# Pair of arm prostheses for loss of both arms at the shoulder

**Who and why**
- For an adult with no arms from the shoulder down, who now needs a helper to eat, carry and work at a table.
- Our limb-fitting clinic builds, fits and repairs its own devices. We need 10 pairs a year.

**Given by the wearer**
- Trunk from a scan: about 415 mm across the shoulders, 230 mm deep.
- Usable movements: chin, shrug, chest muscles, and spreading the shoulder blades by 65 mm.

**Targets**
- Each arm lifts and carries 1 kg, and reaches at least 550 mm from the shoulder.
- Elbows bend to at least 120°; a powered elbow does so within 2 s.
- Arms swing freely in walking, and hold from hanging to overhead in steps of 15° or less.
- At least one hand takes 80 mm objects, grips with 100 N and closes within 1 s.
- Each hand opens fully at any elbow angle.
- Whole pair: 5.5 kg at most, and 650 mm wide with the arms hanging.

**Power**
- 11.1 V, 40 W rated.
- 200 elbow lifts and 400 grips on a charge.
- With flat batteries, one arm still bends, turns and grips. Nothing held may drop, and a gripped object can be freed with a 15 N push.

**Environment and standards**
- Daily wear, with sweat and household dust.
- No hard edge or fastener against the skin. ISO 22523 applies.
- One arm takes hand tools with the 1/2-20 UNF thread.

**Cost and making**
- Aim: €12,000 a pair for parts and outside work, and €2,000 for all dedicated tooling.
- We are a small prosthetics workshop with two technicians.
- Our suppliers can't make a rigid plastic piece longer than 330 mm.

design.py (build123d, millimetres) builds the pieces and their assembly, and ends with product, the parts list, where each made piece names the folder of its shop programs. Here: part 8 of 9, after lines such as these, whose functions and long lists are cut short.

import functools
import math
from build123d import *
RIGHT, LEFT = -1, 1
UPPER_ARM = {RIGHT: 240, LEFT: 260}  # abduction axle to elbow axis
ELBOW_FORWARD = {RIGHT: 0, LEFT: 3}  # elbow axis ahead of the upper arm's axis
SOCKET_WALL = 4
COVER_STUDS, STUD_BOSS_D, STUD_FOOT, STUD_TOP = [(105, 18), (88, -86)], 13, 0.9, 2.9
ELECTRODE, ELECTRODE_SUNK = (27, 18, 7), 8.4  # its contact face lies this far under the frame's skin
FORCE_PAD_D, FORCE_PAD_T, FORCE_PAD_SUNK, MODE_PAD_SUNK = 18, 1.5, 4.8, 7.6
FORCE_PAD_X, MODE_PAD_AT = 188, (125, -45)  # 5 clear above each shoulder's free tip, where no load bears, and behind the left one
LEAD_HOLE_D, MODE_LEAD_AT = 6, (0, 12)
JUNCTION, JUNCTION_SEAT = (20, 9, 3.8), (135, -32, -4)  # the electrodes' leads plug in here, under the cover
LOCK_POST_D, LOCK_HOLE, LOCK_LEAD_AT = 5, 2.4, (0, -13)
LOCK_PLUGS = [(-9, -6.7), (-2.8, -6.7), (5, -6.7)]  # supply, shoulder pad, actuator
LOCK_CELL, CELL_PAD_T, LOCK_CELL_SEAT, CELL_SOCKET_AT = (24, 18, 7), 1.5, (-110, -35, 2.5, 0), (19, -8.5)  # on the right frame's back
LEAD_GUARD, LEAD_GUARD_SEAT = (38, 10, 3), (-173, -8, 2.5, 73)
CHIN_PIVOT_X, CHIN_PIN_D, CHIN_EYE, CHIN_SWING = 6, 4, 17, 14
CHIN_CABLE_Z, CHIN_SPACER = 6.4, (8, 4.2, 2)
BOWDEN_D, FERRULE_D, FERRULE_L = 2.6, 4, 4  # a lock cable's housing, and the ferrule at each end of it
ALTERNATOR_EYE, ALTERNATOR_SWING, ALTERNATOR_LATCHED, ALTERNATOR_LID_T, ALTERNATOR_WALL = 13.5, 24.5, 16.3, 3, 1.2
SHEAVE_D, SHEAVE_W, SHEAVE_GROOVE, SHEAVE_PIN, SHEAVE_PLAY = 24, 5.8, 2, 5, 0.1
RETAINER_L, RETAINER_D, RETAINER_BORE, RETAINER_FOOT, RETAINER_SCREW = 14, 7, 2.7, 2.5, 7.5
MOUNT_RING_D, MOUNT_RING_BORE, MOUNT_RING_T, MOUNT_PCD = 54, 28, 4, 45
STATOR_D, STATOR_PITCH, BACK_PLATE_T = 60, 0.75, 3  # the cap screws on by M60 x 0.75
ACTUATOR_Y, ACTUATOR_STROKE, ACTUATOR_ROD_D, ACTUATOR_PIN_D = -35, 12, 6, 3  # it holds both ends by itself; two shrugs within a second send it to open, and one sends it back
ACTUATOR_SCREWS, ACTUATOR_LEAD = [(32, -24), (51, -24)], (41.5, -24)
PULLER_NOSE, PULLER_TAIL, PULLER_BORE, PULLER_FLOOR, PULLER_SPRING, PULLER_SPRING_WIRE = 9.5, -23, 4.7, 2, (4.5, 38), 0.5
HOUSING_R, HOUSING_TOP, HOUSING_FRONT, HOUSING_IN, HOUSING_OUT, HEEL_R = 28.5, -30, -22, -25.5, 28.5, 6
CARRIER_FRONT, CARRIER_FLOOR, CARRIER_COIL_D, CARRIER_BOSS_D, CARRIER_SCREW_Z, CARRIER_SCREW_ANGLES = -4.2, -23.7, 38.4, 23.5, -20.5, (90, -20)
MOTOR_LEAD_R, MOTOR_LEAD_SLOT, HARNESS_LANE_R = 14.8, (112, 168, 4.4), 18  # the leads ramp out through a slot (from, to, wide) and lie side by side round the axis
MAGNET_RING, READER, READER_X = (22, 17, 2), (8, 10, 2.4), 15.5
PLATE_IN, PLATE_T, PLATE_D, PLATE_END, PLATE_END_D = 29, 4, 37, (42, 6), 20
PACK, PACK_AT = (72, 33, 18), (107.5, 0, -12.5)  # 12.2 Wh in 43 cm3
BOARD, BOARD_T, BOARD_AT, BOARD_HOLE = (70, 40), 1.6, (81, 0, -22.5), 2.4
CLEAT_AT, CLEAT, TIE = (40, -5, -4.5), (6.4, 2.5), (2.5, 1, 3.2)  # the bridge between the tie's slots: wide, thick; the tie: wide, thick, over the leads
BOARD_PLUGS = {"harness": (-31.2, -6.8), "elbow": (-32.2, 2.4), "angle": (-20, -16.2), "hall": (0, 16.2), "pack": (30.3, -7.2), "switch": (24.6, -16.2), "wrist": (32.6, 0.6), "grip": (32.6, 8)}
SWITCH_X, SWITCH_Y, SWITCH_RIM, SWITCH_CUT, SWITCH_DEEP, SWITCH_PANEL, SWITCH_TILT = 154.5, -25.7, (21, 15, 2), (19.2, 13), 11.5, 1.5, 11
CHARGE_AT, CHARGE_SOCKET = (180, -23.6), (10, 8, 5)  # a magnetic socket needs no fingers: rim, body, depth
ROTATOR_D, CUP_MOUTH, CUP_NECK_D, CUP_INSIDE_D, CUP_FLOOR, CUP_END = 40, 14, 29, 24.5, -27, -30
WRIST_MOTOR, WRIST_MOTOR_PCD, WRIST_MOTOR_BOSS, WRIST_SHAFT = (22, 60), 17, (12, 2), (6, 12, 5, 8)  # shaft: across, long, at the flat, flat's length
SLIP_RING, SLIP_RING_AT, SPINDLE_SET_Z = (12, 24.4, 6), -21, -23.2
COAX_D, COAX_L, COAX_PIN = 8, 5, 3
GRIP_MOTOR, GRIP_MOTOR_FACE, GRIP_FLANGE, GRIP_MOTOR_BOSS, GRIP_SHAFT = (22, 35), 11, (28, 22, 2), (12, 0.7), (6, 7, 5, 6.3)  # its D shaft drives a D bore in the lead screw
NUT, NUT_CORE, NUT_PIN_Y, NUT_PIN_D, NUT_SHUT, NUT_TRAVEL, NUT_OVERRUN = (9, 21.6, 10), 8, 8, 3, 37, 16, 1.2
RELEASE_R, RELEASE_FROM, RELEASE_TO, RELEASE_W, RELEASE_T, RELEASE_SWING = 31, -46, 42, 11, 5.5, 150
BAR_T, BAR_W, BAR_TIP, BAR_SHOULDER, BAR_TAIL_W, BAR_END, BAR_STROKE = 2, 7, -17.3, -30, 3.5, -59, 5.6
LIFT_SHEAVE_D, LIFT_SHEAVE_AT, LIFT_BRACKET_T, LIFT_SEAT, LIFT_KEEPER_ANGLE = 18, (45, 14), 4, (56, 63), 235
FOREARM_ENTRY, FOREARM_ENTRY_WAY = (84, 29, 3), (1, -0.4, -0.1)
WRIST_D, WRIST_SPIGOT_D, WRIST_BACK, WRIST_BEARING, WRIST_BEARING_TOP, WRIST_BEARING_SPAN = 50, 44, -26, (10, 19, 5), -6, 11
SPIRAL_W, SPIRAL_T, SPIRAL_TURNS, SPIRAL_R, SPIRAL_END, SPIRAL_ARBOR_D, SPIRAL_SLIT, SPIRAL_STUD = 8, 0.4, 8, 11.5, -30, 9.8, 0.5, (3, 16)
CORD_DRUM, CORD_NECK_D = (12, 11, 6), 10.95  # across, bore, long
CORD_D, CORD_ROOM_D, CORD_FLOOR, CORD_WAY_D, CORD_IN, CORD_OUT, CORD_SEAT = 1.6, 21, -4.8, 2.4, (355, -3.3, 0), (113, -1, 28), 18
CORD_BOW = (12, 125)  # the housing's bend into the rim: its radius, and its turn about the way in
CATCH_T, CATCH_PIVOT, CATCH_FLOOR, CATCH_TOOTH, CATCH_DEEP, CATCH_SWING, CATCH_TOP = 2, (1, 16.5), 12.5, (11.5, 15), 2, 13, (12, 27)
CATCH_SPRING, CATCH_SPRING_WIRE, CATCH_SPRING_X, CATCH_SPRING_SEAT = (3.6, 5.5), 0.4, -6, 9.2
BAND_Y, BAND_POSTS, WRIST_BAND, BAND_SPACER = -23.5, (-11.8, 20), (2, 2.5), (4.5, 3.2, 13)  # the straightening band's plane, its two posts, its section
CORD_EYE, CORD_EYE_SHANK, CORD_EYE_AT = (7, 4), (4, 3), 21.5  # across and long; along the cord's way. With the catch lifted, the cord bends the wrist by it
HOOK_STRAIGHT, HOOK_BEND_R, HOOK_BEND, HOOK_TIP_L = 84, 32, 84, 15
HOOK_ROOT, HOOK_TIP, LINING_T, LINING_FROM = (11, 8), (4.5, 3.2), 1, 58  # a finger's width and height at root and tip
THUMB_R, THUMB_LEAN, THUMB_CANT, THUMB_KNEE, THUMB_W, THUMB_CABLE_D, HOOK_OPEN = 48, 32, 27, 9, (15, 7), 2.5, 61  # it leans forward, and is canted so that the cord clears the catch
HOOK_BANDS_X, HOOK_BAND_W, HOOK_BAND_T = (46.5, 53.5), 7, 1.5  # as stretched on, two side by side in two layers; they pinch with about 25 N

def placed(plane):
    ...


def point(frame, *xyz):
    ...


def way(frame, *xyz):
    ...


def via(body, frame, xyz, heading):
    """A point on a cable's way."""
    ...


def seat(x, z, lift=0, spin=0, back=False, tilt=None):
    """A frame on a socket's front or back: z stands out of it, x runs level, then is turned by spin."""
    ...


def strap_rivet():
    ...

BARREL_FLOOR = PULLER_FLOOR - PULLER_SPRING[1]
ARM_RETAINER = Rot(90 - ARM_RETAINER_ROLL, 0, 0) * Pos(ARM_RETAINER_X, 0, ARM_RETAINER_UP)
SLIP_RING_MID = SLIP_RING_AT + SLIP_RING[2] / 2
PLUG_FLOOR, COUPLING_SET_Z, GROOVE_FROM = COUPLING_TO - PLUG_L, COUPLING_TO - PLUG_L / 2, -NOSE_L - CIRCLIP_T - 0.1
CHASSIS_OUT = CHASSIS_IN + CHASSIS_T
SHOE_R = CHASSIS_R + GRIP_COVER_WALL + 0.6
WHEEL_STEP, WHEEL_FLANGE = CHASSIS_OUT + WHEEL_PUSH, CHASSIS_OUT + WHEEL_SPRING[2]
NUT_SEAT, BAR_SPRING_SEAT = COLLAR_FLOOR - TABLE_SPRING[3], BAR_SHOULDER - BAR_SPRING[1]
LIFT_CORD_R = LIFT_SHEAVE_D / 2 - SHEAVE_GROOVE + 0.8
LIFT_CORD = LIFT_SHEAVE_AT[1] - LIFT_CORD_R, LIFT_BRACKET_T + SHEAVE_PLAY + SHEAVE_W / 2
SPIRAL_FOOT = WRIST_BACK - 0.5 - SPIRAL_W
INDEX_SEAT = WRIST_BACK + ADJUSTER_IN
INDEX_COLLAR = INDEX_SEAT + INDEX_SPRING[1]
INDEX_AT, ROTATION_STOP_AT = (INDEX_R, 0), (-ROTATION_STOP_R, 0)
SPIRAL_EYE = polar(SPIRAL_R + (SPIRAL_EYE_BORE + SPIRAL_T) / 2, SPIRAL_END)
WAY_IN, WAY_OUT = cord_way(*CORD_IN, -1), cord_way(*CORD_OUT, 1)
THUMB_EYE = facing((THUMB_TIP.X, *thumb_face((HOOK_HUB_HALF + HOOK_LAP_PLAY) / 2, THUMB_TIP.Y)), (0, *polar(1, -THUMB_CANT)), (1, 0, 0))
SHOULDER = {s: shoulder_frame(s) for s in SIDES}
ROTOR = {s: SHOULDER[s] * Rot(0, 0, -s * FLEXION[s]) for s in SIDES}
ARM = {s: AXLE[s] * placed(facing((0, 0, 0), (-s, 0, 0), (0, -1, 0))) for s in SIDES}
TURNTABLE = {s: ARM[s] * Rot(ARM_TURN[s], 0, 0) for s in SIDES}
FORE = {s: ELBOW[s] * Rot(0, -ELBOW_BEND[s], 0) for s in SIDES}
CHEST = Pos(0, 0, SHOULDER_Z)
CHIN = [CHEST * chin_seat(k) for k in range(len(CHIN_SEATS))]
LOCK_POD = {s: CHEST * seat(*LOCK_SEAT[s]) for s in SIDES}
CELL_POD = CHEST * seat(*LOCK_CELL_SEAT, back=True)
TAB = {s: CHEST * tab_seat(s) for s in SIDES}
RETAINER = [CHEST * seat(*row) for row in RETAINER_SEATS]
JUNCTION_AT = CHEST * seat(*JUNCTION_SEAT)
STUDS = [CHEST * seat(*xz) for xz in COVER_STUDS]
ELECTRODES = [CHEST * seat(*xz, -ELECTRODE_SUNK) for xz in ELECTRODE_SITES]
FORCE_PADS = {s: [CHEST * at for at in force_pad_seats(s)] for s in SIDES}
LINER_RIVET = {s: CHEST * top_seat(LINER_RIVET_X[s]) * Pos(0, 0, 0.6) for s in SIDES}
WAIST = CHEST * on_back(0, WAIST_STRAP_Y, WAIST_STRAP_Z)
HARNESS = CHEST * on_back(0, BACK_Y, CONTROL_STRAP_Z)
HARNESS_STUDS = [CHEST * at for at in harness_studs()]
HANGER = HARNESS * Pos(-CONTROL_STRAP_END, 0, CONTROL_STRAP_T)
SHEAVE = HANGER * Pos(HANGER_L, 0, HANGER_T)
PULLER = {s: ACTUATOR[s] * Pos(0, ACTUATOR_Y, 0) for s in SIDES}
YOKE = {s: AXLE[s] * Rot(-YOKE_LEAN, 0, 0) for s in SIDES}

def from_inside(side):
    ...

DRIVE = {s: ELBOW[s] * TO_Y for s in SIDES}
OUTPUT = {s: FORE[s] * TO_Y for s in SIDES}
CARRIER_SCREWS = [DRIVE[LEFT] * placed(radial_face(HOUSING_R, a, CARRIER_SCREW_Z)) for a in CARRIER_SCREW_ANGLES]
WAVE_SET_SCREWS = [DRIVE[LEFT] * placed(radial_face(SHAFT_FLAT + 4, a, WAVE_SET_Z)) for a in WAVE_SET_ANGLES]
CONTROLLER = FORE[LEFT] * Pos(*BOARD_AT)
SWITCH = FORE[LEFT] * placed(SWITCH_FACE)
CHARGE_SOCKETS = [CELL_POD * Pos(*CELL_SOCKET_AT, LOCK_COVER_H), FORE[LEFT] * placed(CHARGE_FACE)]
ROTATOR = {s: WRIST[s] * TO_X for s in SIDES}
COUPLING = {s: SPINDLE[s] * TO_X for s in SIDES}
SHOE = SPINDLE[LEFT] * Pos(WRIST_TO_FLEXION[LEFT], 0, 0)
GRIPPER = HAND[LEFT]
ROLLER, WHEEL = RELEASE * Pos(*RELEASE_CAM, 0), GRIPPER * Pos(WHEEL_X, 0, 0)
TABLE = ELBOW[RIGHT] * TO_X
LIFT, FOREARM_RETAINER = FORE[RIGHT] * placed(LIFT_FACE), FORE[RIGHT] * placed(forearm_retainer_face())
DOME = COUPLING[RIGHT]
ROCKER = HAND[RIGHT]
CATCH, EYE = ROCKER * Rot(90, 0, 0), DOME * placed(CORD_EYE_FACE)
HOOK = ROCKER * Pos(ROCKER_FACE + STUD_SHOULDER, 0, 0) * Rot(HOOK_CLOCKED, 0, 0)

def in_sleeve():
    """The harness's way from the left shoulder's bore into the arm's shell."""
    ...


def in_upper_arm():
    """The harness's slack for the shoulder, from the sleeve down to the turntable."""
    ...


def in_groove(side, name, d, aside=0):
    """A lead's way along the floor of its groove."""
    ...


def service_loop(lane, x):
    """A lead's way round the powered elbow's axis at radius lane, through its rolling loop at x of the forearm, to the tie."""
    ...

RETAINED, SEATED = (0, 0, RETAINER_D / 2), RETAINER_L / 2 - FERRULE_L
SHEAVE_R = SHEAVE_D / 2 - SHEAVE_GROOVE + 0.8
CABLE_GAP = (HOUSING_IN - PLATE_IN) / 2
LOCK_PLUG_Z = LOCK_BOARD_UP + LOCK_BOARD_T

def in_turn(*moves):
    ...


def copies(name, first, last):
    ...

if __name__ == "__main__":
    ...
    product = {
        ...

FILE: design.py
        "springs": [
            {"copy": "Puller spring-1", "from": ["frame", point(PULLER[RIGHT], BARREL_FLOOR, 0, 0)], "to": ["right lock puller", point(PULLER[RIGHT], PULLER_FLOOR, 0, 0)]},
            {"copy": "Puller spring-2", "from": ["frame", point(PULLER[LEFT], BARREL_FLOOR, 0, 0)], "to": ["left lock puller", point(PULLER[LEFT], PULLER_FLOOR, 0, 0)]},
            {"copy": "Wheel spring-1", "from": ["gripper", point(WHEEL, 0, 0, CHASSIS_OUT)], "to": ["hand wheel", point(WHEEL, 0, 0, WHEEL_FLANGE)]},
            {"copy": "Bar spring-1", "from": ["right elbow frame", point(TABLE, 0, 0, BAR_SPRING_SEAT)], "to": ["elbow lock bar", point(TABLE, 0, 0, BAR_SHOULDER)]},
            {"copy": "Index spring-1", "from": ["right forearm", point(DOME, *INDEX_AT, INDEX_SEAT)], "to": ["wrist lock pin", point(DOME, *INDEX_AT, INDEX_COLLAR)]},
            {"copy": "Return spring-1", "from": ["right forearm", point(DOME, *SPIRAL_EYE, SPIRAL_FOOT + SPIRAL_W / 2)], "to": ["right wrist dome", point(DOME, SPIRAL_ARBOR_D / 2, 0, SPIRAL_FOOT + SPIRAL_W / 2)]},
            {"copy": "Catch spring-1", "from": ["right wrist dome", point(ROCKER, CATCH_SPRING_X, 0, CATCH_SPRING_SEAT)], "to": ["wrist catch", point(ROCKER, CATCH_SPRING_X, 0, CATCH_SPRING_SEAT + CATCH_SPRING[1])]},
            {"copy": "Wrist band-1", "from": ["right wrist dome", point(ROCKER, BAND_POSTS[0], BAND_Y, 0)], "to": ["hook", point(ROCKER, BAND_POSTS[1], BAND_Y, 0)]},
            {"copy": "Hook band-1", "from": ["hook", point(HOOK, HOOK_BANDS_X[0], 0, -HOOK_ROOT[1] - LINING_T)], "to": ["moving finger", point(HOOK, HOOK_BANDS_X[0], 0, HOOK_ROOT[1] + LINING_T)]},
            {"copy": "Hook band-2", "from": ["hook", point(HOOK, HOOK_BANDS_X[1], 0, -HOOK_ROOT[1] - LINING_T)], "to": ["moving finger", point(HOOK, HOOK_BANDS_X[1], 0, HOOK_ROOT[1] + LINING_T)]},
            {"copy": "Outer hook band-1", "from": ["hook", point(HOOK, HOOK_BANDS_X[0], 0, -HOOK_ROOT[1] - LINING_T - HOOK_BAND_T)], "to": ["moving finger", point(HOOK, HOOK_BANDS_X[0], 0, HOOK_ROOT[1] + LINING_T + HOOK_BAND_T)]},
            {"copy": "Outer hook band-2", "from": ["hook", point(HOOK, HOOK_BANDS_X[1], 0, -HOOK_ROOT[1] - LINING_T - HOOK_BAND_T)], "to": ["moving finger", point(HOOK, HOOK_BANDS_X[1], 0, HOOK_ROOT[1] + LINING_T + HOOK_BAND_T)]},
        ],
        # Rails: 11.1 V, 10 A from the pack, through the 10 A power switch and an 8 A fuse; 3.3 V, 0.1 A from the controller's regulator; 7.4 V, 0.5 A from the right lock's cell.
        # Pack and cell are charged in place, each by its magnetic socket; the charger tells them apart by their thermistors. A lock board sleeps at 0.06 mA until its pad is pressed.
        # Elbow motor (2.7 A, 5.4 A peak): three MOSFET half bridges with a shunt and its amplifier (0.5 V an ampere), J2; its Hall sensors, J8. Angle sensor: analogue input, J3. The clutch is the brake, and needs no output.
        # Wrist motor (0.6 A) and grip motor (1.2 A): an H-bridge each, pulsed to 7.2 V, J6 and J7; the grip's leads pass the slip ring and the coaxial plug.
        # Three electrodes and the mode pad: analogue inputs, through the lead junction and the harness, J1, which also feeds the left lock board.
        # Each lock actuator (0.25 A) and shoulder pad: H-bridge and inputs of its lock board. The left board hangs on a 0.75 A fuse; the right one on its cell's own protection.
        # There is no stop button: the power switch cuts the left arm's drives.
        # A lead of several cores is one cable here, and so is a lock cable's wire with its housing and ferrules
        "cables": [
            # Bowden cable, first chin paddle to elbow lock
            {"d": BOWDEN_D, "finish": "dark grey steel", "through": [
                via("elbow paddle", CHIN[0], (CHIN_PIVOT_X - ALTERNATOR_EYE, 2.6, CHIN_CABLE_Z), (0, 1, 0)),
                via("frame", CHIN[0], (CHIN_PIVOT_X - ALTERNATOR_EYE, 21, CHIN_CABLE_Z), (0, 1, 0)),
                via("frame", CHEST, (-220, -52, 70), (-1, 0.4, 0)),
                via("right upper arm", CHEST, (-259, -36, 22), (0, 0.25, -1)),
                via("right upper arm", ARM[RIGHT], (28, -7, 19), (1, 0.1, -0.2)),
                via("right upper arm", ARM[RIGHT], (62, -4, 9), (1, 0, 0)),
                via("right upper arm", ARM[RIGHT], (96, -4, 9), (1, 0, 0)),
                via("right elbow frame", ARM[RIGHT], (160, 0, 0), (1, 0, 0)),
                via("elbow lock bar", ARM[RIGHT], (UPPER_ARM[RIGHT] + BAR_END, 0, 0), (1, 0, 0)),
            ]},
            # Bowden cable, second chin paddle to wrist lock
            {"d": BOWDEN_D, "finish": "dark grey steel", "through": [
                via("wrist paddle", CHIN[1], (CHIN_PIVOT_X - CHIN_EYE, 2.6, CHIN_CABLE_Z), (0, 1, 0)),
                via("frame", CHIN[1], (CHIN_PIVOT_X - CHIN_EYE, 21, CHIN_CABLE_Z), (0, 1, 0)),
                via("frame", RETAINER[0], (8, 0, RETAINER_D / 2), (-1, 0, 0)),
                via("frame", RETAINER[0], (-8, 0, RETAINER_D / 2), (-1, 0, 0)),
                via("frame", CHEST, (-215, -66, 25), (-1, 0.35, 0)),
                via("right upper arm", CHEST, (-283, -42, -36), (-0.15, 0, -1)),
                via("right upper arm", ARM[RIGHT], (128, -3, 35), (1, 0.5, 0)),
                via("right upper arm", ARM[RIGHT], (190, 29, 20), (1, 0.25, -0.25)),
                via("right elbow frame", ARM[RIGHT], (222, 37, 14), (1, 0, 0.3)),
                via("right forearm", FORE[RIGHT], (48, 37, 5), (1, 0, 0)),
                via("right forearm", FORE[RIGHT], FOREARM_ENTRY, FOREARM_ENTRY_WAY),
                via("right forearm", FORE[RIGHT], (112, 18, 0), (1, -0.2, 0)),
                via("right forearm", DOME, (*INDEX_AT, WRIST_BACK - 25), (0, 0, 1)),
                via("wrist lock pin", DOME, (*INDEX_AT, WRIST_BACK - 5), (0, 0, 1)),
            ]},
            # Main cord: anchored on the frame, round the travel-doubling pulley, into its housing
            {"d": 1.6, "finish": "white plastic", "through": [
                via("frame", RETAINER[2], RETAINED, (1, 0, 0)),
                via("frame", SHEAVE, (12, -SHEAVE_R, SHEAVE_W / 2), (-1, 0, 0)),
                via("frame", SHEAVE, (0, -SHEAVE_R, SHEAVE_W / 2), (-1, 0, 0)),
                via("frame", SHEAVE, (-SHEAVE_R, 0, SHEAVE_W / 2), (0, 1, 0)),
                via("frame", SHEAVE, (0, SHEAVE_R, SHEAVE_W / 2), (1, 0, 0)),
                via("frame", SHEAVE, (12, SHEAVE_R, SHEAVE_W / 2), (1, 0, 0)),
                via("frame", RETAINER[1], (SEATED, 0, RETAINER_D / 2), (1, 0, 0)),
            ]},
            # Its housing, to the upper arm
            {"d": 3.2, "finish": "stainless steel", "through": [
                via("frame", RETAINER[1], (SEATED, 0, RETAINER_D / 2), (1, 0, 0)),
                via("frame", RETAINER[1], (9, 0, RETAINER_D / 2), (1, 0, 0)),
                via("frame", CHEST, (-215, 78, -30), (-0.7, -0.3, 0.6)),
                via("right upper arm", CHEST, (-275, 42, 2), (-0.8, -0.5, -0.3)),
                via("right upper arm", ARM[RIGHT], (70, -42, -2), (1, 0, 0.3)),
                via("right upper arm", ARM[RIGHT] * ARM_RETAINER, (-9, 0, RETAINER_D / 2), (1, 0, 0)),
                via("right upper arm", ARM[RIGHT] * ARM_RETAINER, (-SEATED, 0, RETAINER_D / 2), (1, 0, 0)),
            ]},
            # Bare across the elbow, which it bends while the lock is open, and round the lift sheave
            {"d": 1.6, "finish": "white plastic", "through": [
                via("right upper arm", ARM[RIGHT] * ARM_RETAINER, (-SEATED, 0, RETAINER_D / 2), (1, 0, 0)),
                *[via("right forearm", LIFT * Pos(*LIFT_SHEAVE_AT, LIFT_CORD[1]) * Rot(0, 0, a), (0, -LIFT_CORD_R, 0), (1, 0, 0)) for a in (-80, -40, 0)],
                via("right forearm", LIFT, (LIFT_SEAT[1] - FERRULE_L, *LIFT_CORD), (1, 0, 0)),
            ]},
            # Second housing, along the forearm
            {"d": 3.2, "finish": "stainless steel", "through": [
                via("right forearm", LIFT, (LIFT_SEAT[1] - FERRULE_L, *LIFT_CORD), (1, 0, 0)),
                via("right forearm", FORE[RIGHT], (115, -33, 12), (1, 0.18, 0.18)),
                via("right forearm", FOREARM_RETAINER, (9, 0, RETAINER_D / 2), (-1, 0, 0)),
                via("right forearm", FOREARM_RETAINER, (SEATED, 0, RETAINER_D / 2), (-1, 0, 0)),
            ]},
            # Third housing, into the wrist's rim
            {"d": 3.2, "finish": "stainless steel", "through": [
                via("right forearm", FOREARM_RETAINER, (-SEATED, 0, RETAINER_D / 2), (-1, 0, 0)),
                via("right forearm", FOREARM_RETAINER, (-9, 0, RETAINER_D / 2), (-1, 0, 0)),
                *[via("right forearm", DOME * placed(WAY_IN) * Rot(0, 0, CORD_BOW[1]) * Pos(CORD_BOW[0], 0, WRIST_D / 2) * Rot(0, a, 0), (-CORD_BOW[0], 0, 0), (0, 0, -1)) for a in (100, 50, 0)],
                via("right forearm", DOME * placed(WAY_IN), (0, 0, CORD_SEAT), (0, 0, -1)),
            ]},
            # Main cord, from that housing round the drum
            {"d": CORD_D, "finish": "white plastic", "through": [
                *[via("right forearm", DOME * placed(WAY_IN), (0, 0, z), (0, 0, -1)) for z in (CORD_SEAT, 0)],
                *[via(body, DOME * Rot(0, 0, a), ((CORD_DRUM[0] + CORD_D) / 2 + 0.1, 0, z), (0, -1, 0.1)) for body, a, z in (("right forearm", CORD_IN[0] - 75, -3), ("right wrist dome", CORD_OUT[0] + 75, -2.5))],
                *[via("right wrist dome", DOME * placed(WAY_OUT), (0, 0, z), (0, 0, 1)) for z in (0, CORD_EYE_AT)],
            ]},
            # and on through the eye to the thumb
            {"d": CORD_D, "finish": "white plastic", "through": [
                via("right wrist dome", EYE, (0, 0, 0), (0, 0, 1)),
                via("right wrist dome", EYE, (0.2, 0.4, CORD_EYE[1]), (0.2, 0.4, 1)),
                via("right wrist dome", EYE, (1.9, 3.8, CORD_EYE[1] + 3.2), (0.4, 0.85, 0.35)),
                via("moving finger", HOOK * placed(THUMB_EYE), (-THUMB_W[1] / 2, 0, 0), (1, -0.3, 0)),
            ]},
            # Sleeve of the harness
            {"d": 7, "finish": "black rubber", "through": in_sleeve()},
            # Harness: lead junction to controller J1
            {"d": 3, "finish": "black rubber", "through": [
                via("frame", JUNCTION_AT, (JUNCTION[0] / 2, 1, 2), (1, 0.6, 0)),
                *in_groove(LEFT, "harness", 3)[:-1],
                via("frame", SHOULDER[LEFT], (-MOUNT_RING_D / 2 - 3, -6, -SOCKET_WALL - MOUNT_RING_T - 1.7), (1, 0, 0)),
                via("frame", SHOULDER[LEFT], (-14, -5, -SOCKET_WALL - MOUNT_RING_T - 1.7), (1, 0.4, 0)),
                *in_sleeve(),
                *in_upper_arm(),
                via("left elbow housing", TURNTABLE[LEFT], (222, 2.5, 0), (1, 0, 0)),
                via("left elbow housing", DRIVE[LEFT], (HOUSING_TOP + 1.8, ELBOW_FORWARD[LEFT], -7), (0, 0, -1)),
                via("left elbow housing", DRIVE[LEFT], (HOUSING_TOP + 1.8, ELBOW_FORWARD[LEFT], -24), (0, 0.2, -1)),
                via("left elbow housing", DRIVE[LEFT], (-23, 8, CABLE_GAP), (0.8, 0.6, 0)),
                *service_loop(HARNESS_LANE_R, CLEAT_AT[0] + TIE[2] / 2),
                via("left forearm", FORE[LEFT], (45, -17, -13), (0.3, 0, -1)),
                via("left forearm", CONTROLLER, (*BOARD_PLUGS["harness"], BOARD_T + 1.8), (0.4, 1, 0)),
            ]},
            # Elbow motor: three phases of 0.25 mm2 to J2, with the Hall sensors' lead
            {"d": 3, "finish": "black rubber", "through": [
                *[via("left elbow housing", DRIVE[LEFT] * Rot(0, 0, a), (MOTOR_LEAD_R, 0, z), (0, -1, fall)) for a, z, fall in ((MOTOR_LEAD_SLOT[1], CARRIER_FLOOR + 1.2, -0.4), (MOTOR_LEAD_SLOT[0], CABLE_GAP, 0))],
                *service_loop(MOTOR_LEAD_R, CLEAT_AT[0] - TIE[2] / 2),
                via("left forearm", FORE[LEFT], (46, -22, -8), (1, 0, -0.2)),
                via("left forearm", FORE[LEFT], (55, -10, -13), (0, 1, -0.3)),
                via("left forearm", CONTROLLER, (BOARD_PLUGS["elbow"][0], 7, BOARD_T + 1.8), (-0.4, 1, -0.2)),
            ]},
            # Hall sensors, on to J8
            {"d": 1.2, "finish": "black rubber", "through": [
                via("left forearm", CONTROLLER, (BOARD_PLUGS["elbow"][0], 7, BOARD_T + 1.2), (0.3, 1, 0.5)),
                via("left forearm", CONTROLLER, (-22, 18.6, BOARD_T + 3), (1, 0, 0)),
                via("left forearm", CONTROLLER, (-8, 18.8, BOARD_T + 4), (1, 0, 0)),
                via("left forearm", CONTROLLER, (*BOARD_PLUGS["hall"], BOARD_T + 0.6), (0.5, -0.3, -1)),
            ]},
            # Angle sensor to J3
            {"d": 1.2, "finish": "black rubber", "through": [
                via("left forearm", OUTPUT[LEFT], (READER_X + READER[0] / 2, 0, -PLATE_IN + 1.2), (1, 0, 0)),
                via("left forearm", OUTPUT[LEFT], (33, 5.8, -25), (1, 0.6, 0.2)),
                via("left forearm", CONTROLLER, (*BOARD_PLUGS["angle"], BOARD_T + 0.6), (1, 0, 0)),
            ]},
            # Pack, plus, to J4, with slack to lay the case beside the forearm
            {"d": 1.7, "finish": "red plastic", "through": [
                via("left forearm", FORE[LEFT], (PACK_AT[0] + 18, 7, PACK_AT[2]), (1, 0, -0.4)),
                via("left forearm", FORE[LEFT], (146, 9, -15.5), (1, 0, 0)),
                via("left forearm", FORE[LEFT], (153, 7, -22.5), (0, -0.3, -1)),
                via("left forearm", FORE[LEFT], (145, 2, -29.5), (-1, -0.3, 0)),
                via("left forearm", FORE[LEFT], (122, -5, -19.5), (-1, -0.3, 0.1)),
                via("left forearm", CONTROLLER * Pos(0, -1, 0), (*BOARD_PLUGS["pack"], BOARD_T + 1.2), (-1, 0, 0)),
            ]},
            # Pack, minus, to J4, with slack to lay the case beside the forearm
            {"d": 1.7, "finish": "black plastic", "through": [
                via("left forearm", FORE[LEFT], (PACK_AT[0] + 18, 9, PACK_AT[2]), (1, 0, -0.4)),
                via("left forearm", FORE[LEFT], (146, 11, -15.5), (1, 0, 0)),
                via("left forearm", FORE[LEFT], (153, 9, -22.5), (0, -0.3, -1)),
                via("left forearm", FORE[LEFT], (145, 4, -29.5), (-1, -0.3, 0)),
                via("left forearm", FORE[LEFT], (122, -3, -19.5), (-1, -0.3, 0.1)),
                via("left forearm", CONTROLLER * Pos(0, 1, 0), (*BOARD_PLUGS["pack"], BOARD_T + 1.2), (-1, 0, 0)),
            ]},
            # Charging socket to the pack's protection circuit: plus, minus and thermistor
            {"d": 2, "finish": "black rubber", "through": [
                via("left forearm", CHARGE_SOCKETS[1], (0, 0, -CHARGE_SOCKET[2]), (0, 0.8, -1)),
                via("left forearm", FORE[LEFT], (174, -2, 1.5), (-0.4, 1, 0.1)),
                via("left forearm", FORE[LEFT], (158, 15, -9), (-1, 0.2, -0.7)),
                via("left forearm", FORE[LEFT], (138, 14, -15), (-1, 0, 0)),
                via("left forearm", FORE[LEFT], (PACK_AT[0] + 18, 13, PACK_AT[2]), (-1, 0, 0.4)),
            ]},
            # Charging socket to the lock cell, the same
            {"d": 1.2, "finish": "black rubber", "through": [
                via("frame", CHARGE_SOCKETS[0], (0, 0, -CHARGE_SOCKET[2]), (-0.4, 0, -1)),
                via("frame", CELL_POD, (LOCK_CELL[0] / 2, -6, 3), (-1, 0, 0)),
            ]},
            # J5 to the power switch, in the plus lead
            {"d": 1.7, "finish": "red plastic", "through": [
                via("left forearm", SWITCH, (0, 0, -SWITCH_DEEP - 4), (0, 1, -0.5)),
                via("left forearm", FORE[LEFT], (134, -8, -20), (-1, 0, 0.1)),
                via("left forearm", CONTROLLER, (35, -12.4, BOARD_T + 2.6), (-1, -0.2, 0)),
                via("left forearm", CONTROLLER, (*BOARD_PLUGS["switch"], BOARD_T + 0.9), (-1, -0.7, -0.3)),
            ]},
            # and back from it
            {"d": 1.7, "finish": "orange plastic", "through": [
                via("left forearm", SWITCH, (5, 0, -SWITCH_DEEP - 4), (0.6, 1, -0.5)),
                via("left forearm", FORE[LEFT], (134, -5, -18), (-1, 0, 0)),
                via("left forearm", CONTROLLER, (33, -10.6, BOARD_T + 3.4), (-1, -0.2, 0)),
                via("left forearm", CONTROLLER * Pos(-4.8, 0, 0), (*BOARD_PLUGS["switch"], BOARD_T + 0.9), (-1, -0.7, -0.3)),
            ]},
            # Wrist motor to J6
            {"d": 1.8, "finish": "black rubber", "through": [
                via("left forearm", ROTATOR[LEFT], (WRIST_MOTOR[0] / 3, 0, CUP_END - WRIST_MOTOR[1] - 1.5), (0, 0, -1)),
                via("left forearm", CONTROLLER, (*BOARD_PLUGS["wrist"], BOARD_T + 0.9), (-1, 0, 0)),
            ]},
            # Slip ring to J7
            {"d": 1.8, "finish": "black rubber", "through": [
                via("left forearm", ROTATOR[LEFT], (-SLIP_RING[1] / 2, 0, SLIP_RING_MID), (-1, 0, 0)),
                via("left forearm", ROTATOR[LEFT], (-17.5, 0, SLIP_RING_MID - 6), (0, 0, -1)),
                via("left forearm", ROTATOR[LEFT], (-13, -9, -50), (0, 0, -1)),
                via("left forearm", ROTATOR[LEFT], (0, -15, -85), (0.3, 0, -1)),
                via("left forearm", CONTROLLER, (*BOARD_PLUGS["grip"], BOARD_T + 0.9), (-1, 0, 0)),
            ]},
            # Slip ring to coaxial socket
            {"d": 1.2, "finish": "black rubber", "through": [
                via("left wrist spindle", COUPLING[LEFT], (-SLIP_RING[0] / 2, 0, SLIP_RING_AT + SLIP_RING[2] - 1), (1, 0, 0)),
                via("left wrist spindle", COUPLING[LEFT], (0.5, 0, -12.5), (0, 0, 1)),
                via("left wrist spindle", COUPLING[LEFT], (0, 0, PLUG_FLOOR - COAX_L), (0, 0, 1)),
            ]},
            # Coaxial plug to grip motor, with a loop for the wrist to bend
            {"d": 1.6, "finish": "black rubber", "through": [
                via("left wrist spindle", COUPLING[LEFT], (0, 0, PLUG_FLOOR + COAX_L), (0, 0, 1)),
                via("left wrist spindle", SHOE, (-SHOE_R, 0, 0), (1, 0, 0)),
                via("gripper", GRIPPER, (-26, 4, 5), (0, 0.3, 1)),
                via("gripper", GRIPPER, (-26, -1, 11), (0, -1, 0)),
                via("gripper", GRIPPER, (GRIP_MOTOR_FACE - GRIP_MOTOR[1] - 1.5, -GRIP_MOTOR[0] / 3, 0), (0, 0, -1)),
            ]},
            # Elbow electrode, three fine cores
            {"d": 1.2, "finish": "black rubber", "through": [
                via("frame", ELECTRODES[0], (ELECTRODE[0] / 2, 0, 5.8), (1, 0, 0)),
                via("frame", JUNCTION_AT, (-6, JUNCTION[1] / 2, 2), (0, -1, 0)),
            ]},
            # Opening electrode, the same
            {"d": 1.2, "finish": "black rubber", "through": [
                via("frame", ELECTRODES[1], (ELECTRODE[0] / 2 - 5, ELECTRODE[1] / 2, 5.8), (0.5, 1, 0)),
                via("frame", JUNCTION_AT, (-JUNCTION[0] / 2, 0, 2), (1, 0, 0)),
            ]},
            # Closing electrode, the same
            {"d": 1.2, "finish": "black rubber", "through": [
                via("frame", ELECTRODES[2], (0, ELECTRODE[1] / 2, 5.8), (0, 1, 0)),
                via("frame", JUNCTION_AT, (0, -JUNCTION[1] / 2, 2), (0, 1, 0)),
            ]},
            # Mode pad, over the shoulder
            {"d": 1.2, "finish": "black rubber", "through": [
                via("frame", FORCE_PADS[LEFT][1], (0, -FORCE_PAD_D / 2, 0.6), (0, -1, -0.6)),
                via("frame", CHEST * seat(*MODE_PAD_AT, back=True), (*MODE_LEAD_AT, -6), (0, 0.7, 1)),
                *in_groove(LEFT, "mode", 1.2),
                via("frame", JUNCTION_AT, (0, JUNCTION[1] / 2, 2), (0, -1, 0)),
            ]},
            # Supply of the left lock board, plus
            {"d": 0.9, "finish": "red plastic", "through": [
                via("frame", JUNCTION_AT, (7.5, JUNCTION[1] / 2, 2), (0, 1, 0)),
                *in_groove(LEFT, "supply", 0.9, 0.5),
                via("frame", LOCK_POD[LEFT], (-1.5, LOCK_LEAD_AT[1], -2), (0, 0, 1)),
                via("frame", LOCK_POD[LEFT] * Pos(-0.5, 0, 0), (*LOCK_PLUGS[0], LOCK_PLUG_Z + 0.6), (0, 1, 0)),
            ]},
            # Supply of the right lock board, plus, over the shoulder
            {"d": 0.9, "finish": "red plastic", "through": [
                via("frame", CELL_POD, (-1, -LOCK_CELL[1] / 2, 5), (0, -1, 0)),
                via("frame", CELL_POD, (-0.5, LOCK_LEAD_AT[1], -4), (0, 0, -1)),
                *in_groove(RIGHT, "supply", 0.9, -0.5),
                via("frame", LOCK_POD[RIGHT], (-1.5, LOCK_LEAD_AT[1], -2), (0, 0, 1)),
                via("frame", LOCK_POD[RIGHT] * Pos(-0.5, 0, 0), (*LOCK_PLUGS[0], LOCK_PLUG_Z + 0.6), (0, 1, 0)),
            ]},
            # Supply of the left lock board, minus
            {"d": 0.9, "finish": "black plastic", "through": [
                via("frame", JUNCTION_AT, (8.5, JUNCTION[1] / 2, 2), (0, 1, 0)),
                *in_groove(LEFT, "supply", 0.9, -0.5),
                via("frame", LOCK_POD[LEFT], (-0.5, LOCK_LEAD_AT[1], -2), (0, 0, 1)),
                via("frame", LOCK_POD[LEFT] * Pos(0.5, 0, 0), (*LOCK_PLUGS[0], LOCK_PLUG_Z + 0.6), (0, 1, 0)),
            ]},

            # Supply of the right lock board, minus, over the shoulder
            {"d": 0.9, "finish": "black plastic", "through": [
                via("frame", CELL_POD, (1, -LOCK_CELL[1] / 2, 5), (0, -1, 0)),
                via("frame", CELL_POD, (0.5, LOCK_LEAD_AT[1], -4), (0, 0, -1)),
                *in_groove(RIGHT, "supply", 0.9, 0.5),
                via("frame", LOCK_POD[RIGHT], (-0.5, LOCK_LEAD_AT[1], -2), (0, 0, 1)),
                via("frame", LOCK_POD[RIGHT] * Pos(0.5, 0, 0), (*LOCK_PLUGS[0], LOCK_PLUG_Z + 0.6), (0, 1, 0)),
            ]},
            # Left shoulder pad
            {"d": 1.2, "finish": "black rubber", "through": [
                via("frame", FORCE_PADS[LEFT][0], (0, FORCE_PAD_D / 2, 0.6), (0, 1, 0)),
                *in_groove(LEFT, "pad", 1.2),
                via("frame", LOCK_POD[LEFT], (-0.5, LOCK_LEAD_AT[1] + 1.6, 1), (0, 0, 1)),
                via("frame", LOCK_POD[LEFT], (*LOCK_PLUGS[1], LOCK_PLUG_Z + 0.6), (0, 1, 0)),
            ]},
            # Left lock actuator, five cores
            {"d": 2.6, "finish": "black rubber", "through": [
                via("frame", SHOULDER[LEFT], (-LEFT * ACTUATOR_LEAD[0], ACTUATOR_LEAD[1], BACK_PLATE_T), (0, 0, -1)),
                via("frame", SHOULDER[LEFT], (-LEFT * ACTUATOR_LEAD[0], ACTUATOR_LEAD[1], -1), (0, 0, -1)),
                *in_groove(LEFT, "actuator", 2.6),
                via("frame", LOCK_POD[LEFT], (1, LOCK_LEAD_AT[1] - 0.3, 1), (0, 0, 1)),
                via("frame", LOCK_POD[LEFT], (*LOCK_PLUGS[2], LOCK_PLUG_Z + 0.6), (0, 1, 0)),
            ]},
            # Right shoulder pad
            {"d": 1.2, "finish": "black rubber", "through": [
                via("frame", FORCE_PADS[RIGHT][0], (0, FORCE_PAD_D / 2, 0.6), (0, 1, 0)),
                *in_groove(RIGHT, "pad", 1.2),
                via("frame", LOCK_POD[RIGHT], (-0.5, LOCK_LEAD_AT[1] + 1.6, 1), (0, 0, 1)),
                via("frame", LOCK_POD[RIGHT], (*LOCK_PLUGS[1], LOCK_PLUG_Z + 0.6), (0, 1, 0)),
            ]},
            # Right lock actuator, five cores
            {"d": 2.6, "finish": "black rubber", "through": [
                via("frame", SHOULDER[RIGHT], (-RIGHT * ACTUATOR_LEAD[0], ACTUATOR_LEAD[1], BACK_PLATE_T), (0, 0, -1)),
                via("frame", SHOULDER[RIGHT], (-RIGHT * ACTUATOR_LEAD[0], ACTUATOR_LEAD[1], -1), (0, 0, -1)),
                *in_groove(RIGHT, "actuator", 2.6),
                via("frame", LOCK_POD[RIGHT], (1, LOCK_LEAD_AT[1] - 0.3, 1), (0, 0, 1)),
                via("frame", LOCK_POD[RIGHT], (*LOCK_PLUGS[2], LOCK_PLUG_Z + 0.6), (0, 1, 0)),
            ]},
        ],
        # The payload is what each elbow lifts again and again; a locked elbow carries more.
        "tools": [
            {"on": "Outer finger-1", "at": point(GRIPPER, 130, 0, 0), "payload_kg": 1},
            {"on": "Fixed finger-1", "at": point(HOOK, HOOK_STRAIGHT + 20, 8, 0), "payload_kg": 1},
        ],
        "show": [
            *in_turn(
                ({"left shoulder lock": ACTUATOR_STROKE, "right shoulder lock": ACTUATOR_STROKE, "left lock puller": 0, "right lock puller": 0, "elbow paddle": ALTERNATOR_SWING, "wrist paddle": CHIN_SWING, "wrist catch": CATCH_SWING}, 1.5),
                ({"elbow paddle": ALTERNATOR_LATCHED, "left shoulder flexion": 30, "right shoulder flexion": 40, "left abduction": 15, "right abduction": 10, "left elbow": -40, "right elbow": -37.5, "grip": NUT_TRAVEL, "hook": HOOK_OPEN}, 1.5),
                ({"left wrist rotation": 90, "right wrist rotation": 67.5, "right wrist flexion": 30, "left wrist flexion": 20, "left arm rotation": -15, "right arm rotation": 15}, 1),
                ({"grip": 4, "hook": 8, "left shoulder lock": 0, "right shoulder lock": 0}, 1.5),
                ({"left elbow": 35, "right elbow": 25, "left wrist rotation": 0, "right wrist rotation": 0}, 1.4),
                ({"elbow paddle": ALTERNATOR_SWING}, 0.3),
                ({"elbow paddle": 0, "wrist paddle": 0, "wrist catch": 0, "grip": NUT_TRAVEL, "hook": HOOK_OPEN}, 1),
                ({"grip": 0, "hook": 0}, 1),
                ({"release lever": RELEASE_SWING}, 0.6),
            ),
        ],
        "order": [
            {"group": "left frame", "steps": [
                {"put": ["Left socket-1"]},
                {"put": ["Left rib band-1"], "from": way(CHEST, 1, 0, 0), "travel": 150},
                *[{"put": [f"Insert M4x4-{k}"], "from": way(at, 0, 0, 1), "travel": 15} for k, at in enumerate([stud * Pos(0, 0, STUD_FOOT) for stud in STUDS], 1)],
                *[{"put": [f"Insert M4x4-{k}"], "from": way(at, 0, 0, 1), "travel": 15} for k, at in enumerate(HARNESS_STUDS, 3)],
                {"group": "left liner", "steps": [
                    {"put": ["Left liner-1"]},
                    {"put": ["Left edging-1"], "in_place": "wound"},
                    {"put": ["Force pad-2"], "from": way(FORCE_PADS[LEFT][1], 0, 0, 1), "travel": 15},
                ]},
                {"put": ["@left liner"], "from": way(CHEST, -0.7, -0.02, -0.7), "travel": 260},
                {"put": ["Rivet 4x7-1"], "from": way(LINER_RIVET[LEFT], 0, 0, 1), "travel": 15},
                *[{"put": [f"Electrode-{k}"], "from": way(at, 0, 0, 1), "travel": 15} for k, at in enumerate(ELECTRODES, 1)],
                {"put": ["Lead junction-1"], "from": way(JUNCTION_AT, 0, 0, 1), "travel": 15},
                {"put": ["Electrode cover-1"], "from": way(CHEST, 0.3, -0.9, 0.3), "travel": 40},
                *[{"put": [f"Button screw M4x6-{k}"], "from": way(at, 0, 0, 1), "travel": 15} for k, at in enumerate([stud * Pos(0, 0, STUD_TOP) for stud in STUDS], 1)],
                {"put": ["Lock board-1"], "from": way(LOCK_POD[LEFT], 0, 0, 1), "travel": 20},
                {"put": ["Left lock cover-1"], "from": way(LOCK_POD[LEFT], 0, 0, 1), "travel": 20},
                {"put": ["Tapping screw 2.2x13-1", "Tapping screw 2.2x13-2"], "from": way(LOCK_POD[LEFT], 0, 0, 1), "travel": 20},
            ]},
            {"group": "right frame", "steps": [
                {"put": ["Right socket-1"]},
                {"put": ["Right rib band-1"], "from": way(CHEST, -1, 0, 0), "travel": 190},
                {"group": "right liner", "steps": [
                    {"put": ["Right liner-1"]},
                    {"put": ["Right edging-1"], "in_place": "wound"},
                ]},
                {"put": ["@right liner"], "from": way(CHEST, 0.8, 0, -0.6), "travel": 260},
                {"put": ["Rivet 4x7-2"], "from": way(LINER_RIVET[RIGHT], 0, 0, 1), "travel": 15},
                {"put": ["Lock board-2"], "from": way(LOCK_POD[RIGHT], 0, 0, 1), "travel": 20},
                {"put": ["Right lock cover-1"], "from": way(LOCK_POD[RIGHT], 0, 0, 1), "travel": 20},
                {"put": ["Tapping screw 2.2x13-3", "Tapping screw 2.2x13-4"], "from": way(LOCK_POD[RIGHT], 0, 0, 1), "travel": 20},
                {"put": ["Cell pad-1"], "from": way(CELL_POD, 0, 0, 1), "travel": 20},
                {"put": ["Lock cell-1"], "from": way(CELL_POD, 0, 0, 1), "travel": 20},
                {"put": ["Cell cover-1"], "from": way(CELL_POD, 0, 0, 1), "travel": 20},
                {"put": ["Charging socket-1"], "from": way(CELL_POD, 0, 0, 1), "travel": 15},
                {"put": ["Tapping screw 2.2x13-5", "Tapping screw 2.2x13-6"], "from": way(CELL_POD, 0, 0, 1), "travel": 20},
                {"put": ["Lead guard-1"], "from": way(seat(*LEAD_GUARD_SEAT), 0, 0, 1), "travel": 15},
                {"put": ["Insert M3x4-1", "Insert M3x4-2"], "from": way(RETAINER[0], 0, 0, 1), "travel": 10},
                {"put": ["Cable retainer-1"], "from": way(RETAINER[0], 0, 0, 1), "travel": 15},
                {"put": ["Button screw M3x6-1", "Button screw M3x6-2"], "from": way(RETAINER[0], 0, 0, 1), "travel": 15},
                {"put": ["Insert M3x4-3", "Insert M3x4-4"], "from": way(RETAINER[1], 0, 0, 1), "travel": 10},
                {"put": ["Cable retainer-2"], "from": way(RETAINER[1], 0, 0, 1), "travel": 15},
                {"put": ["Button screw M3x6-3", "Button screw M3x6-4"], "from": way(RETAINER[1], 0, 0, 1), "travel": 15},
                {"put": ["Insert M3x4-5", "Insert M3x4-6"], "from": way(RETAINER[2], 0, 0, 1), "travel": 10},
                {"put": ["Cable retainer-3"], "from": way(RETAINER[2], 0, 0, 1), "travel": 15},
                {"put": ["Button screw M3x6-5", "Button screw M3x6-6"], "from": way(RETAINER[2], 0, 0, 1), "travel": 15},
                {"group": "elbow paddle", "steps": [
                    {"put": ["Alternator body-1"]},
                    {"put": ["Dowel 4x12-1"], "from": way(CHIN[0], 0, 0, 1), "travel": 15},
                    {"put": ["Alternator lever-1"], "from": way(CHIN[0], 0, 0, 1), "travel": 15},
                    {"put": ["Chin paddle-1"], "from": way(CHIN[0], 0, 0, 1), "travel": 15},
                    {"put": ["Tapping screw 2.9x9.5-1", "Tapping screw 2.9x9.5-2"], "from": way(CHIN[0], 0, 0, -1), "travel": 15},
                    {"put": ["O-ring 2x1-1"], "from": way(CHIN[0], 0, 0, 1), "travel": 15},
                    {"group": "alternator link", "steps": [
                        {"put": ["Alternator link-1"]},
                        {"put": ["Dowel 2x5-1"], "from": way(CHIN[0], 0, 0, -1), "travel": 10},
                        {"put": ["Dowel 1.5x4-1"], "from": way(CHIN[0], 0, 0, 1), "travel": 10},
                    ]},
                    {"put": ["@alternator link"], "from": way(CHIN[0], 0, 0, 1), "travel": 15},
                    {"put": ["Chin spacer-1"], "from": way(CHIN[0], 0, 0, 1), "travel": 15},
                    {"put": ["Chin adjuster-1"], "from": way(CHIN[0], 0, 1, 0), "travel": 12},
                    {"put": ["Alternator lid-1"], "from": way(CHIN[0], 0, 0, 1), "travel": 15},
                ]},
                {"put": ["@elbow paddle"], "from": way(CHIN[0], 0, 0, 1), "travel": 30},
                {"put": ["Tapping screw 2.9x19-1", "Tapping screw 2.9x19-2"], "from": way(CHIN[0], 0, 0, 1), "travel": 20},
                {"group": "wrist paddle", "steps": [
                    {"put": ["Chin body-1"]},
                    {"put": ["Dowel 4x10-1"], "from": way(CHIN[1], 0, 0, 1), "travel": 15},
                    {"put": ["Chin lever-1"], "from": way(CHIN[1], 0, 0, 1), "travel": 15},
                    {"put": ["Chin paddle-2"], "from": way(CHIN[1], 0, 0, 1), "travel": 15},
                    {"put": ["Tapping screw 2.9x9.5-3", "Tapping screw 2.9x9.5-4"], "from": way(CHIN[1], 0, 0, -1), "travel": 15},
                    {"put": ["Chin spacer-2"], "from": way(CHIN[1], 0, 0, 1), "travel": 15},
                    {"put": ["Chin adjuster-2"], "from": way(CHIN[1], 0, 1, 0), "travel": 12},
                    {"put": ["Chin lid-1"], "from": way(CHIN[1], 0, 0, 1), "travel": 15},
                ]},
                {"put": ["@wrist paddle"], "from": way(CHIN[1], 0, 0, 1), "travel": 30},
                {"put": ["Tapping screw 2.9x19-3", "Tapping screw 2.9x19-4"], "from": way(CHIN[1], 0, 0, 1), "travel": 20},
            ]},
            {"group": "right shoulder joint", "steps": [
                {"put": ["Shoulder stator-1"]},
                {"put": ["Hardened pin 3x8-1"], "from": way(SHOULDER[RIGHT], 0, 0, 1), "travel": 20},
                {"put": [*copies("Lock plunger", 1, 6)], "from": way(SHOULDER[RIGHT], 0, 0, 1), "travel": 20},
                {"group": "right shoulder rotor", "steps": [
                    {"put": ["Shoulder rotor-1"]},
                    {"put": [*copies("Lock pin", 1, 36)], "from": way(SHOULDER[RIGHT], 0, 0, -1), "travel": 12},
                    {"put": ["Shoulder bearing inner ring-1", "Shoulder bearing outer ring-1"], "from": way(SHOULDER[RIGHT], 0, 0, 1), "travel": 30},
                    {"put": ["Friction bush-1"], "from": way(ROTOR[RIGHT], 1, 0, 0), "travel": 35},
                ]},
                {"put": ["@right shoulder rotor"], "from": way(SHOULDER[RIGHT], 0, 0, 1), "travel": 20},
                {"put": ["Shoulder cap-1"], "from": way(SHOULDER[RIGHT], 0, 0, 1), "travel": 30},
                {"put": ["Cam ring-1"], "from": way(SHOULDER[RIGHT], 0, 0, -1), "travel": 10},
                {"group": "right lock puller", "steps": [
                    {"put": ["Lock puller-1"]},
                    {"put": ["Dowel 3x10-1"], "from": way(SHOULDER[RIGHT], 0, 0, -1), "travel": 15},
                ]},
                {"put": ["@right lock puller"], "from": way(SHOULDER[RIGHT], 0, 0, 1), "travel": 25},
                {"put": ["Back plate-1"], "from": way(SHOULDER[RIGHT], 0, 0, -1), "travel": 10},
                {"put": ["Lock actuator case-1", "Lock actuator rod-1"], "from": way(PULLER[RIGHT], 1, 0, 0), "travel": 50},
                {"put": ["Puller spring-1"], "from": way(PULLER[RIGHT], -1, 0, 0), "travel": 35},
                {"put": ["Spring barrel-1"], "from": way(PULLER[RIGHT], -1, 0, 0), "travel": 35},
                {"put": [*copies("Cap screw M3x18", 1, 4)], "from": way(SHOULDER[RIGHT], 0, 0, 1), "travel": 25},
            ]},
            # Each yoke is pinned to its axle on the bench: its ears lie on the anvil, with the joint swung aside, so no force passes the bush or the bearing
            {"group": "right shoulder", "steps": [
                {"put": ["Shoulder yoke-1"]},
                {"put": ["Arm plate-1"], "from": way(YOKE[RIGHT], 0, 0, -1), "travel": 20},
                {"put": [*copies("Button screw M3x10", 1, 6)], "from": way(YOKE[RIGHT], 0, 0, -1), "travel": 15},
                {"put": ["@right shoulder joint"], "from": way(SHOULDER[RIGHT], 0, 0, -1), "travel": 30},
                {"put": ["Shoulder axle-1"], "from": way(YOKE[RIGHT], 1, 0, 0), "travel": 35},
                {"put": ["Hardened pin 3x14-1", "Hardened pin 3x14-2"], "from": way(YOKE[RIGHT], 0, 0, 1), "travel": 16},
                {"put": ["Friction spring-1"], "from": way(SHOULDER[RIGHT], 0, 0, 1), "travel": 20},
                {"put": ["Friction spring-2"], "from": way(SHOULDER[RIGHT], 0, 0, 1), "travel": 20},
                {"put": ["Cap screw M5x18-1"], "from": way(SHOULDER[RIGHT], 0, 0, 1), "travel": 20},
            ]},
            {"group": "right side", "steps": [
                {"put": ["@right frame"]},
                {"put": ["@right shoulder"], "from": way(SHOULDER[RIGHT], 0, 0, 1), "travel": 30},
                {"put": ["Mounting ring-1"], "path": from_inside(RIGHT)},
                {"put": [*copies("Countersunk screw M4x16", 1, 4)], "path": from_inside(RIGHT)},
                {"put": ["Force pad-3"], "from": way(FORCE_PADS[RIGHT][0], 0, 0, 1), "travel": 15},
                {"put": ["Right cushion-1"], "from": way(CHEST, 0.7, 0, -0.7), "travel": 40},
            ]},
            {"put": ["@right side"]},
            {"put": ["Right arm shell-1"], "from": way(ARM[RIGHT], 1, 0, 0), "travel": 85},
            {"put": ["Insert M3x4-7", "Insert M3x4-8"], "from": way(ARM[RIGHT] * ARM_RETAINER, 0, 0, 1), "travel": 10},
            {"put": ["Cable retainer-4"], "from": way(ARM[RIGHT] * ARM_RETAINER, 0, 0, 1), "travel": 15},
            {"put": ["Button screw M3x6-7", "Button screw M3x6-8"], "from": way(ARM[RIGHT] * ARM_RETAINER, 0, 0, 1), "travel": 15},
            {"group": "left shoulder joint", "steps": [
                {"put": ["Shoulder stator-2"]},
                {"put": ["Hardened pin 3x8-2"], "from": way(SHOULDER[LEFT], 0, 0, 1), "travel": 20},
                {"put": [*copies("Lock plunger", 7, 12)], "from": way(SHOULDER[LEFT], 0, 0, 1), "travel": 20},
                {"group": "left shoulder rotor", "steps": [
                    {"put": ["Shoulder rotor-2"]},
                    {"put": [*copies("Lock pin", 37, 72)], "from": way(SHOULDER[LEFT], 0, 0, -1), "travel": 12},
                    {"put": ["Shoulder bearing inner ring-2", "Shoulder bearing outer ring-2"], "from": way(SHOULDER[LEFT], 0, 0, 1), "travel": 30},
                    {"put": ["Friction bush-2"], "from": way(ROTOR[LEFT], 1, 0, 0), "travel": 35},
                ]},
                {"put": ["@left shoulder rotor"], "from": way(SHOULDER[LEFT], 0, 0, 1), "travel": 20},
                {"put": ["Shoulder cap-2"], "from": way(SHOULDER[LEFT], 0, 0, 1), "travel": 30},
                {"put": ["Cam ring-2"], "from": way(SHOULDER[LEFT], 0, 0, -1), "travel": 10},
                {"group": "left lock puller", "steps": [
                    {"put": ["Lock puller-2"]},
                    {"put": ["Dowel 3x10-2"], "from": way(SHOULDER[LEFT], 0, 0, -1), "travel": 15},
                ]},
                {"put": ["@left lock puller"], "from": way(SHOULDER[LEFT], 0, 0, 1), "travel": 25},
                {"put": ["Back plate-2"], "from": way(SHOULDER[LEFT], 0, 0, -1), "travel": 10},
                {"put": ["Lock actuator case-2", "Lock actuator rod-2"], "from": way(PULLER[LEFT], 1, 0, 0), "travel": 50},
                {"put": ["Puller spring-2"], "from": way(PULLER[LEFT], -1, 0, 0), "travel": 35},
                {"put": ["Spring barrel-2"], "from": way(PULLER[LEFT], -1, 0, 0), "travel": 35},
                {"put": [*copies("Cap screw M3x18", 5, 8)], "from": way(SHOULDER[LEFT], 0, 0, 1), "travel": 25},
            ]},
            {"group": "left shoulder", "steps": [
                {"put": ["Shoulder yoke-2"]},
                {"put": ["Arm plate-2"], "from": way(YOKE[LEFT], 0, 0, -1), "travel": 20},
                {"put": [*copies("Button screw M3x10", 7, 12)], "from": way(YOKE[LEFT], 0, 0, -1), "travel": 15},
                {"put": ["@left shoulder joint"], "from": way(SHOULDER[LEFT], 0, 0, -1), "travel": 30},
                {"put": ["Shoulder axle-2"], "from": way(YOKE[LEFT], 1, 0, 0), "travel": 35},
                {"put": ["Hardened pin 3x14-3", "Hardened pin 3x14-4"], "from": way(YOKE[LEFT], 0, 0, 1), "travel": 16},
                {"put": ["Friction spring-3"], "from": way(SHOULDER[LEFT], 0, 0, 1), "travel": 20},
                {"put": ["Friction spring-4"], "from": way(SHOULDER[LEFT], 0, 0, 1), "travel": 20},
                {"put": ["Cap screw M5x18-2"], "from": way(SHOULDER[LEFT], 0, 0, 1), "travel": 20},
            ]},
            {"group": "left side", "steps": [
                {"put": ["@left frame"]},
                {"put": ["@left shoulder"], "from": way(SHOULDER[LEFT], 0, 0, 1), "travel": 30},
                {"put": ["Mounting ring-2"], "path": from_inside(LEFT)},
                {"put": [*copies("Countersunk screw M4x16", 5, 8)], "path": from_inside(LEFT)},
                {"put": ["Force pad-1"], "from": way(FORCE_PADS[LEFT][0], 0, 0, 1), "travel": 15},
                {"put": ["Left cushion-1"], "from": way(CHEST, -0.7, 0, -0.7), "travel": 40},
            ]},
            {"put": ["@left side"], "from": way(CHEST, 1, 0, 0), "travel": 100},
            {"put": ["Left arm shell-1"], "from": way(ARM[LEFT], 1, 0, 0), "travel": 85},
            {"put": ["Cross strap-1"], "from": way(CHEST, 0, -1, 0), "travel": 30},
            {"group": "left tab", "steps": [
                {"put": ["Strap tab-1"]},
                {"put": ["Strap loop-1"], "from": way(TAB[LEFT], 0, 0, -1), "travel": 10},
            ]},
            {"put": ["@left tab"], "from": way(TAB[LEFT], 0, 0, 1), "travel": 20},
            {"put": ["Rivet 4x10-1"], "from": way(TAB[LEFT], 0, 0, 1), "travel": 25},
            {"group": "right tab", "steps": [
                {"put": ["Strap tab-2"]},
                {"put": ["Strap loop-2"], "from": way(TAB[RIGHT], 0, 0, -1), "travel": 10},
            ]},
            {"put": ["@right tab"], "from": way(TAB[RIGHT], 0, 0, 1), "travel": 20},
            {"put": ["Rivet 4x12-1"], "from": way(TAB[RIGHT], 0, 0, 1), "travel": 25},
            {"put": ["Chest strap-1"], "in_place": "threaded"},
            {"put": ["Strap washer-5"], "from": way(strap_rivet(), 0, 0, 1), "travel": 25},
            {"put": ["Rivet 4x8-5"], "from": way(strap_rivet(), 0, 0, 1), "travel": 25},
            {"put": ["Waist strap-1"], "from": way(WAIST, 0, 0, 1), "travel": 20},
            {"put": ["Rivet 4x8-1", "Rivet 4x8-2"], "from": way(WAIST, 0, 0, 1), "travel": 25},
            {"group": "harness", "steps": [
                {"put": ["Control strap-1"]},
                {"put": ["Pulley hanger-1"], "from": way(HANGER, 0, 0, 1), "travel": 15},
                {"put": ["Dowel 2x10-1"], "from": way(HANGER, 0, 0, 1), "travel": 15},
                {"put": ["Strap washer-1", "Strap washer-2"], "from": way(HANGER, 0, 0, -1), "travel": 15},
                {"put": ["Rivet 4x8-3", "Rivet 4x8-4"], "from": way(HANGER, 0, 0, 1), "travel": 15},
                {"put": ["Pulley sheave-1"], "from": way(HANGER, 0, 0, 1), "travel": 15},
                {"put": ["Pulley screw-1"], "from": way(HANGER, 0, 0, 1), "travel": 15},
            ]},
            {"put": ["@harness"], "from": way(HARNESS, 0, 0, 1), "travel": 20},
            {"put": ["Strap washer-3", "Strap washer-4"], "from": way(HARNESS, 0, 0, 1), "travel": 20},
            {"put": ["Button screw M4x8-1", "Button screw M4x8-2"], "from": way(HARNESS, 0, 0, 1), "travel": 20},
            {"group": "left elbow", "steps": [
                {"put": ["Elbow housing-1"]},
                {"group": "output hub", "steps": [
                    {"put": ["Output hub-1"]},
                    {"put": ["Hardened pin 3x6-1", "Hardened pin 3x6-2"], "from": way(DRIVE[LEFT], 0, 0, -1), "travel": 15},
                    {"put": ["Nose spring-1"], "from": way(DRIVE[LEFT], 0, 0, -1), "travel": 20},
                    {"put": ["Output bearing inner ring-1", "Output bearing outer ring-1"], "from": way(DRIVE[LEFT], 0, 0, -1), "travel": 20},
                ]},
                {"put": ["@output hub"], "from": way(DRIVE[LEFT], 0, 0, 1), "travel": 20},
                {"put": ["Flexspline-1"], "from": way(DRIVE[LEFT], 0, 0, -1), "travel": 55},
                {"put": ["Cup washer-1"], "from": way(DRIVE[LEFT], 0, 0, -1), "travel": 50},
                {"put": [*copies("Cap screw M3x8", 1, 6)], "from": way(DRIVE[LEFT], 0, 0, -1), "travel": 60},
                {"put": ["Circular spline-1"], "from": way(DRIVE[LEFT], 0, 0, -1), "travel": 40},
                {"put": [*copies("Cap screw M3x12", 1, 6)], "from": way(DRIVE[LEFT], 0, 0, -1), "travel": 45},
                {"group": "elbow rotor", "steps": [
                    {"put": ["Motor shaft-1"]},
                    {"put": ["Nose bearing inner ring-1", "Nose bearing outer ring-1"], "from": way(DRIVE[LEFT], 0, 0, 1), "travel": 10},
                    {"put": ["Wave generator-1"], "from": way(DRIVE[LEFT], 0, 0, -1), "travel": 40},
                    *[{"put": [f"Set screw M3x4-{k}"], "from": way(at, 0, 0, 1), "travel": 15} for k, at in enumerate(WAVE_SET_SCREWS, 1)],
                    {"group": "magnet sleeve", "steps": [
                        {"put": ["Rotor sleeve-1"]},
                        {"put": ["Motor rotor-1"], "from": way(DRIVE[LEFT], 0, 0, -1), "travel": 20},
                        {"put": ["Dowel 2x8-1", "Dowel 2x8-2"], "from": way(DRIVE[LEFT], 0, 0, -1), "travel": 12},
                    ]},
                    {"put": ["@magnet sleeve"], "from": way(DRIVE[LEFT], 0, 0, -1), "travel": 30},
                ]},
                {"put": ["@elbow rotor"], "from": way(DRIVE[LEFT], 0, 0, -1), "travel": 55},
                {"group": "motor carrier", "steps": [
                    {"put": ["Motor carrier-1"]},
                    {"put": ["Tail bearing inner ring-1", "Tail bearing outer ring-1"], "from": way(DRIVE[LEFT], 0, 0, 1), "travel": 30},
                    {"put": ["Clutch hub-1", "Clutch ring-1"], "from": way(DRIVE[LEFT], 0, 0, 1), "travel": 25},
                    {"put": ["Motor stator-1"], "from": way(DRIVE[LEFT], 0, 0, 1), "travel": 25},
                    {"put": ["Magnet ring-1"], "from": way(DRIVE[LEFT], 0, 0, -1), "travel": 12},
                ]},
                {"put": ["@motor carrier"], "from": way(DRIVE[LEFT], 0, 0, -1), "travel": 30},
                *[{"put": [f"Countersunk screw M3x8-{k}"], "from": way(at, 0, 0, 1), "travel": 15} for k, at in enumerate(CARRIER_SCREWS, 1)],
                {"group": "bearing plate", "steps": [
                    {"put": ["Bearing plate-1"]},
                    {"put": ["Ear bearing inner ring-1", "Ear bearing outer ring-1"], "from": way(DRIVE[LEFT], 0, 0, -1), "travel": 10},
                    {"put": ["Angle sensor-1"], "from": way(DRIVE[LEFT], 0, 0, 1), "travel": 10},
                    {"put": ["Stop rod-1"], "from": way(DRIVE[LEFT], 0, 0, 1), "travel": 10},
                    {"put": ["Countersunk screw M3x10-1"], "from": way(DRIVE[LEFT], 0, 0, -1), "travel": 15},
                ]},
                {"put": ["@bearing plate"], "from": way(DRIVE[LEFT], 0, 0, -1), "travel": 65},
                {"put": ["Drive plate-1"], "from": way(DRIVE[LEFT], 0, 0, 1), "travel": 10},
                {"put": [*copies("Countersunk screw M3x8", 3, 8)], "from": way(DRIVE[LEFT], 0, 0, 1), "travel": 15},
                {"put": ["Countersunk screw M3x10-2"], "from": way(DRIVE[LEFT], 0, 0, 1), "travel": 15},
                {"put": ["Elbow flange-1"], "from": way(TURNTABLE[LEFT], -1, 0, 0), "travel": 20},
                {"put": [*copies("Countersunk screw M4x14", 1, 4)], "from": way(TURNTABLE[LEFT], -1, 0, 0), "travel": 20},
                {"put": ["Cable bush-1"], "from": way(TURNTABLE[LEFT], -1, 0, 0), "travel": 20},
                {"put": ["Hardened pin 4x10-1"], "from": way(TURNTABLE[LEFT], -1, 0, 0), "travel": 15},
                {"put": ["Left forearm shell-1"], "from": way(FORE[LEFT], 1, 0, 0), "travel": 85},
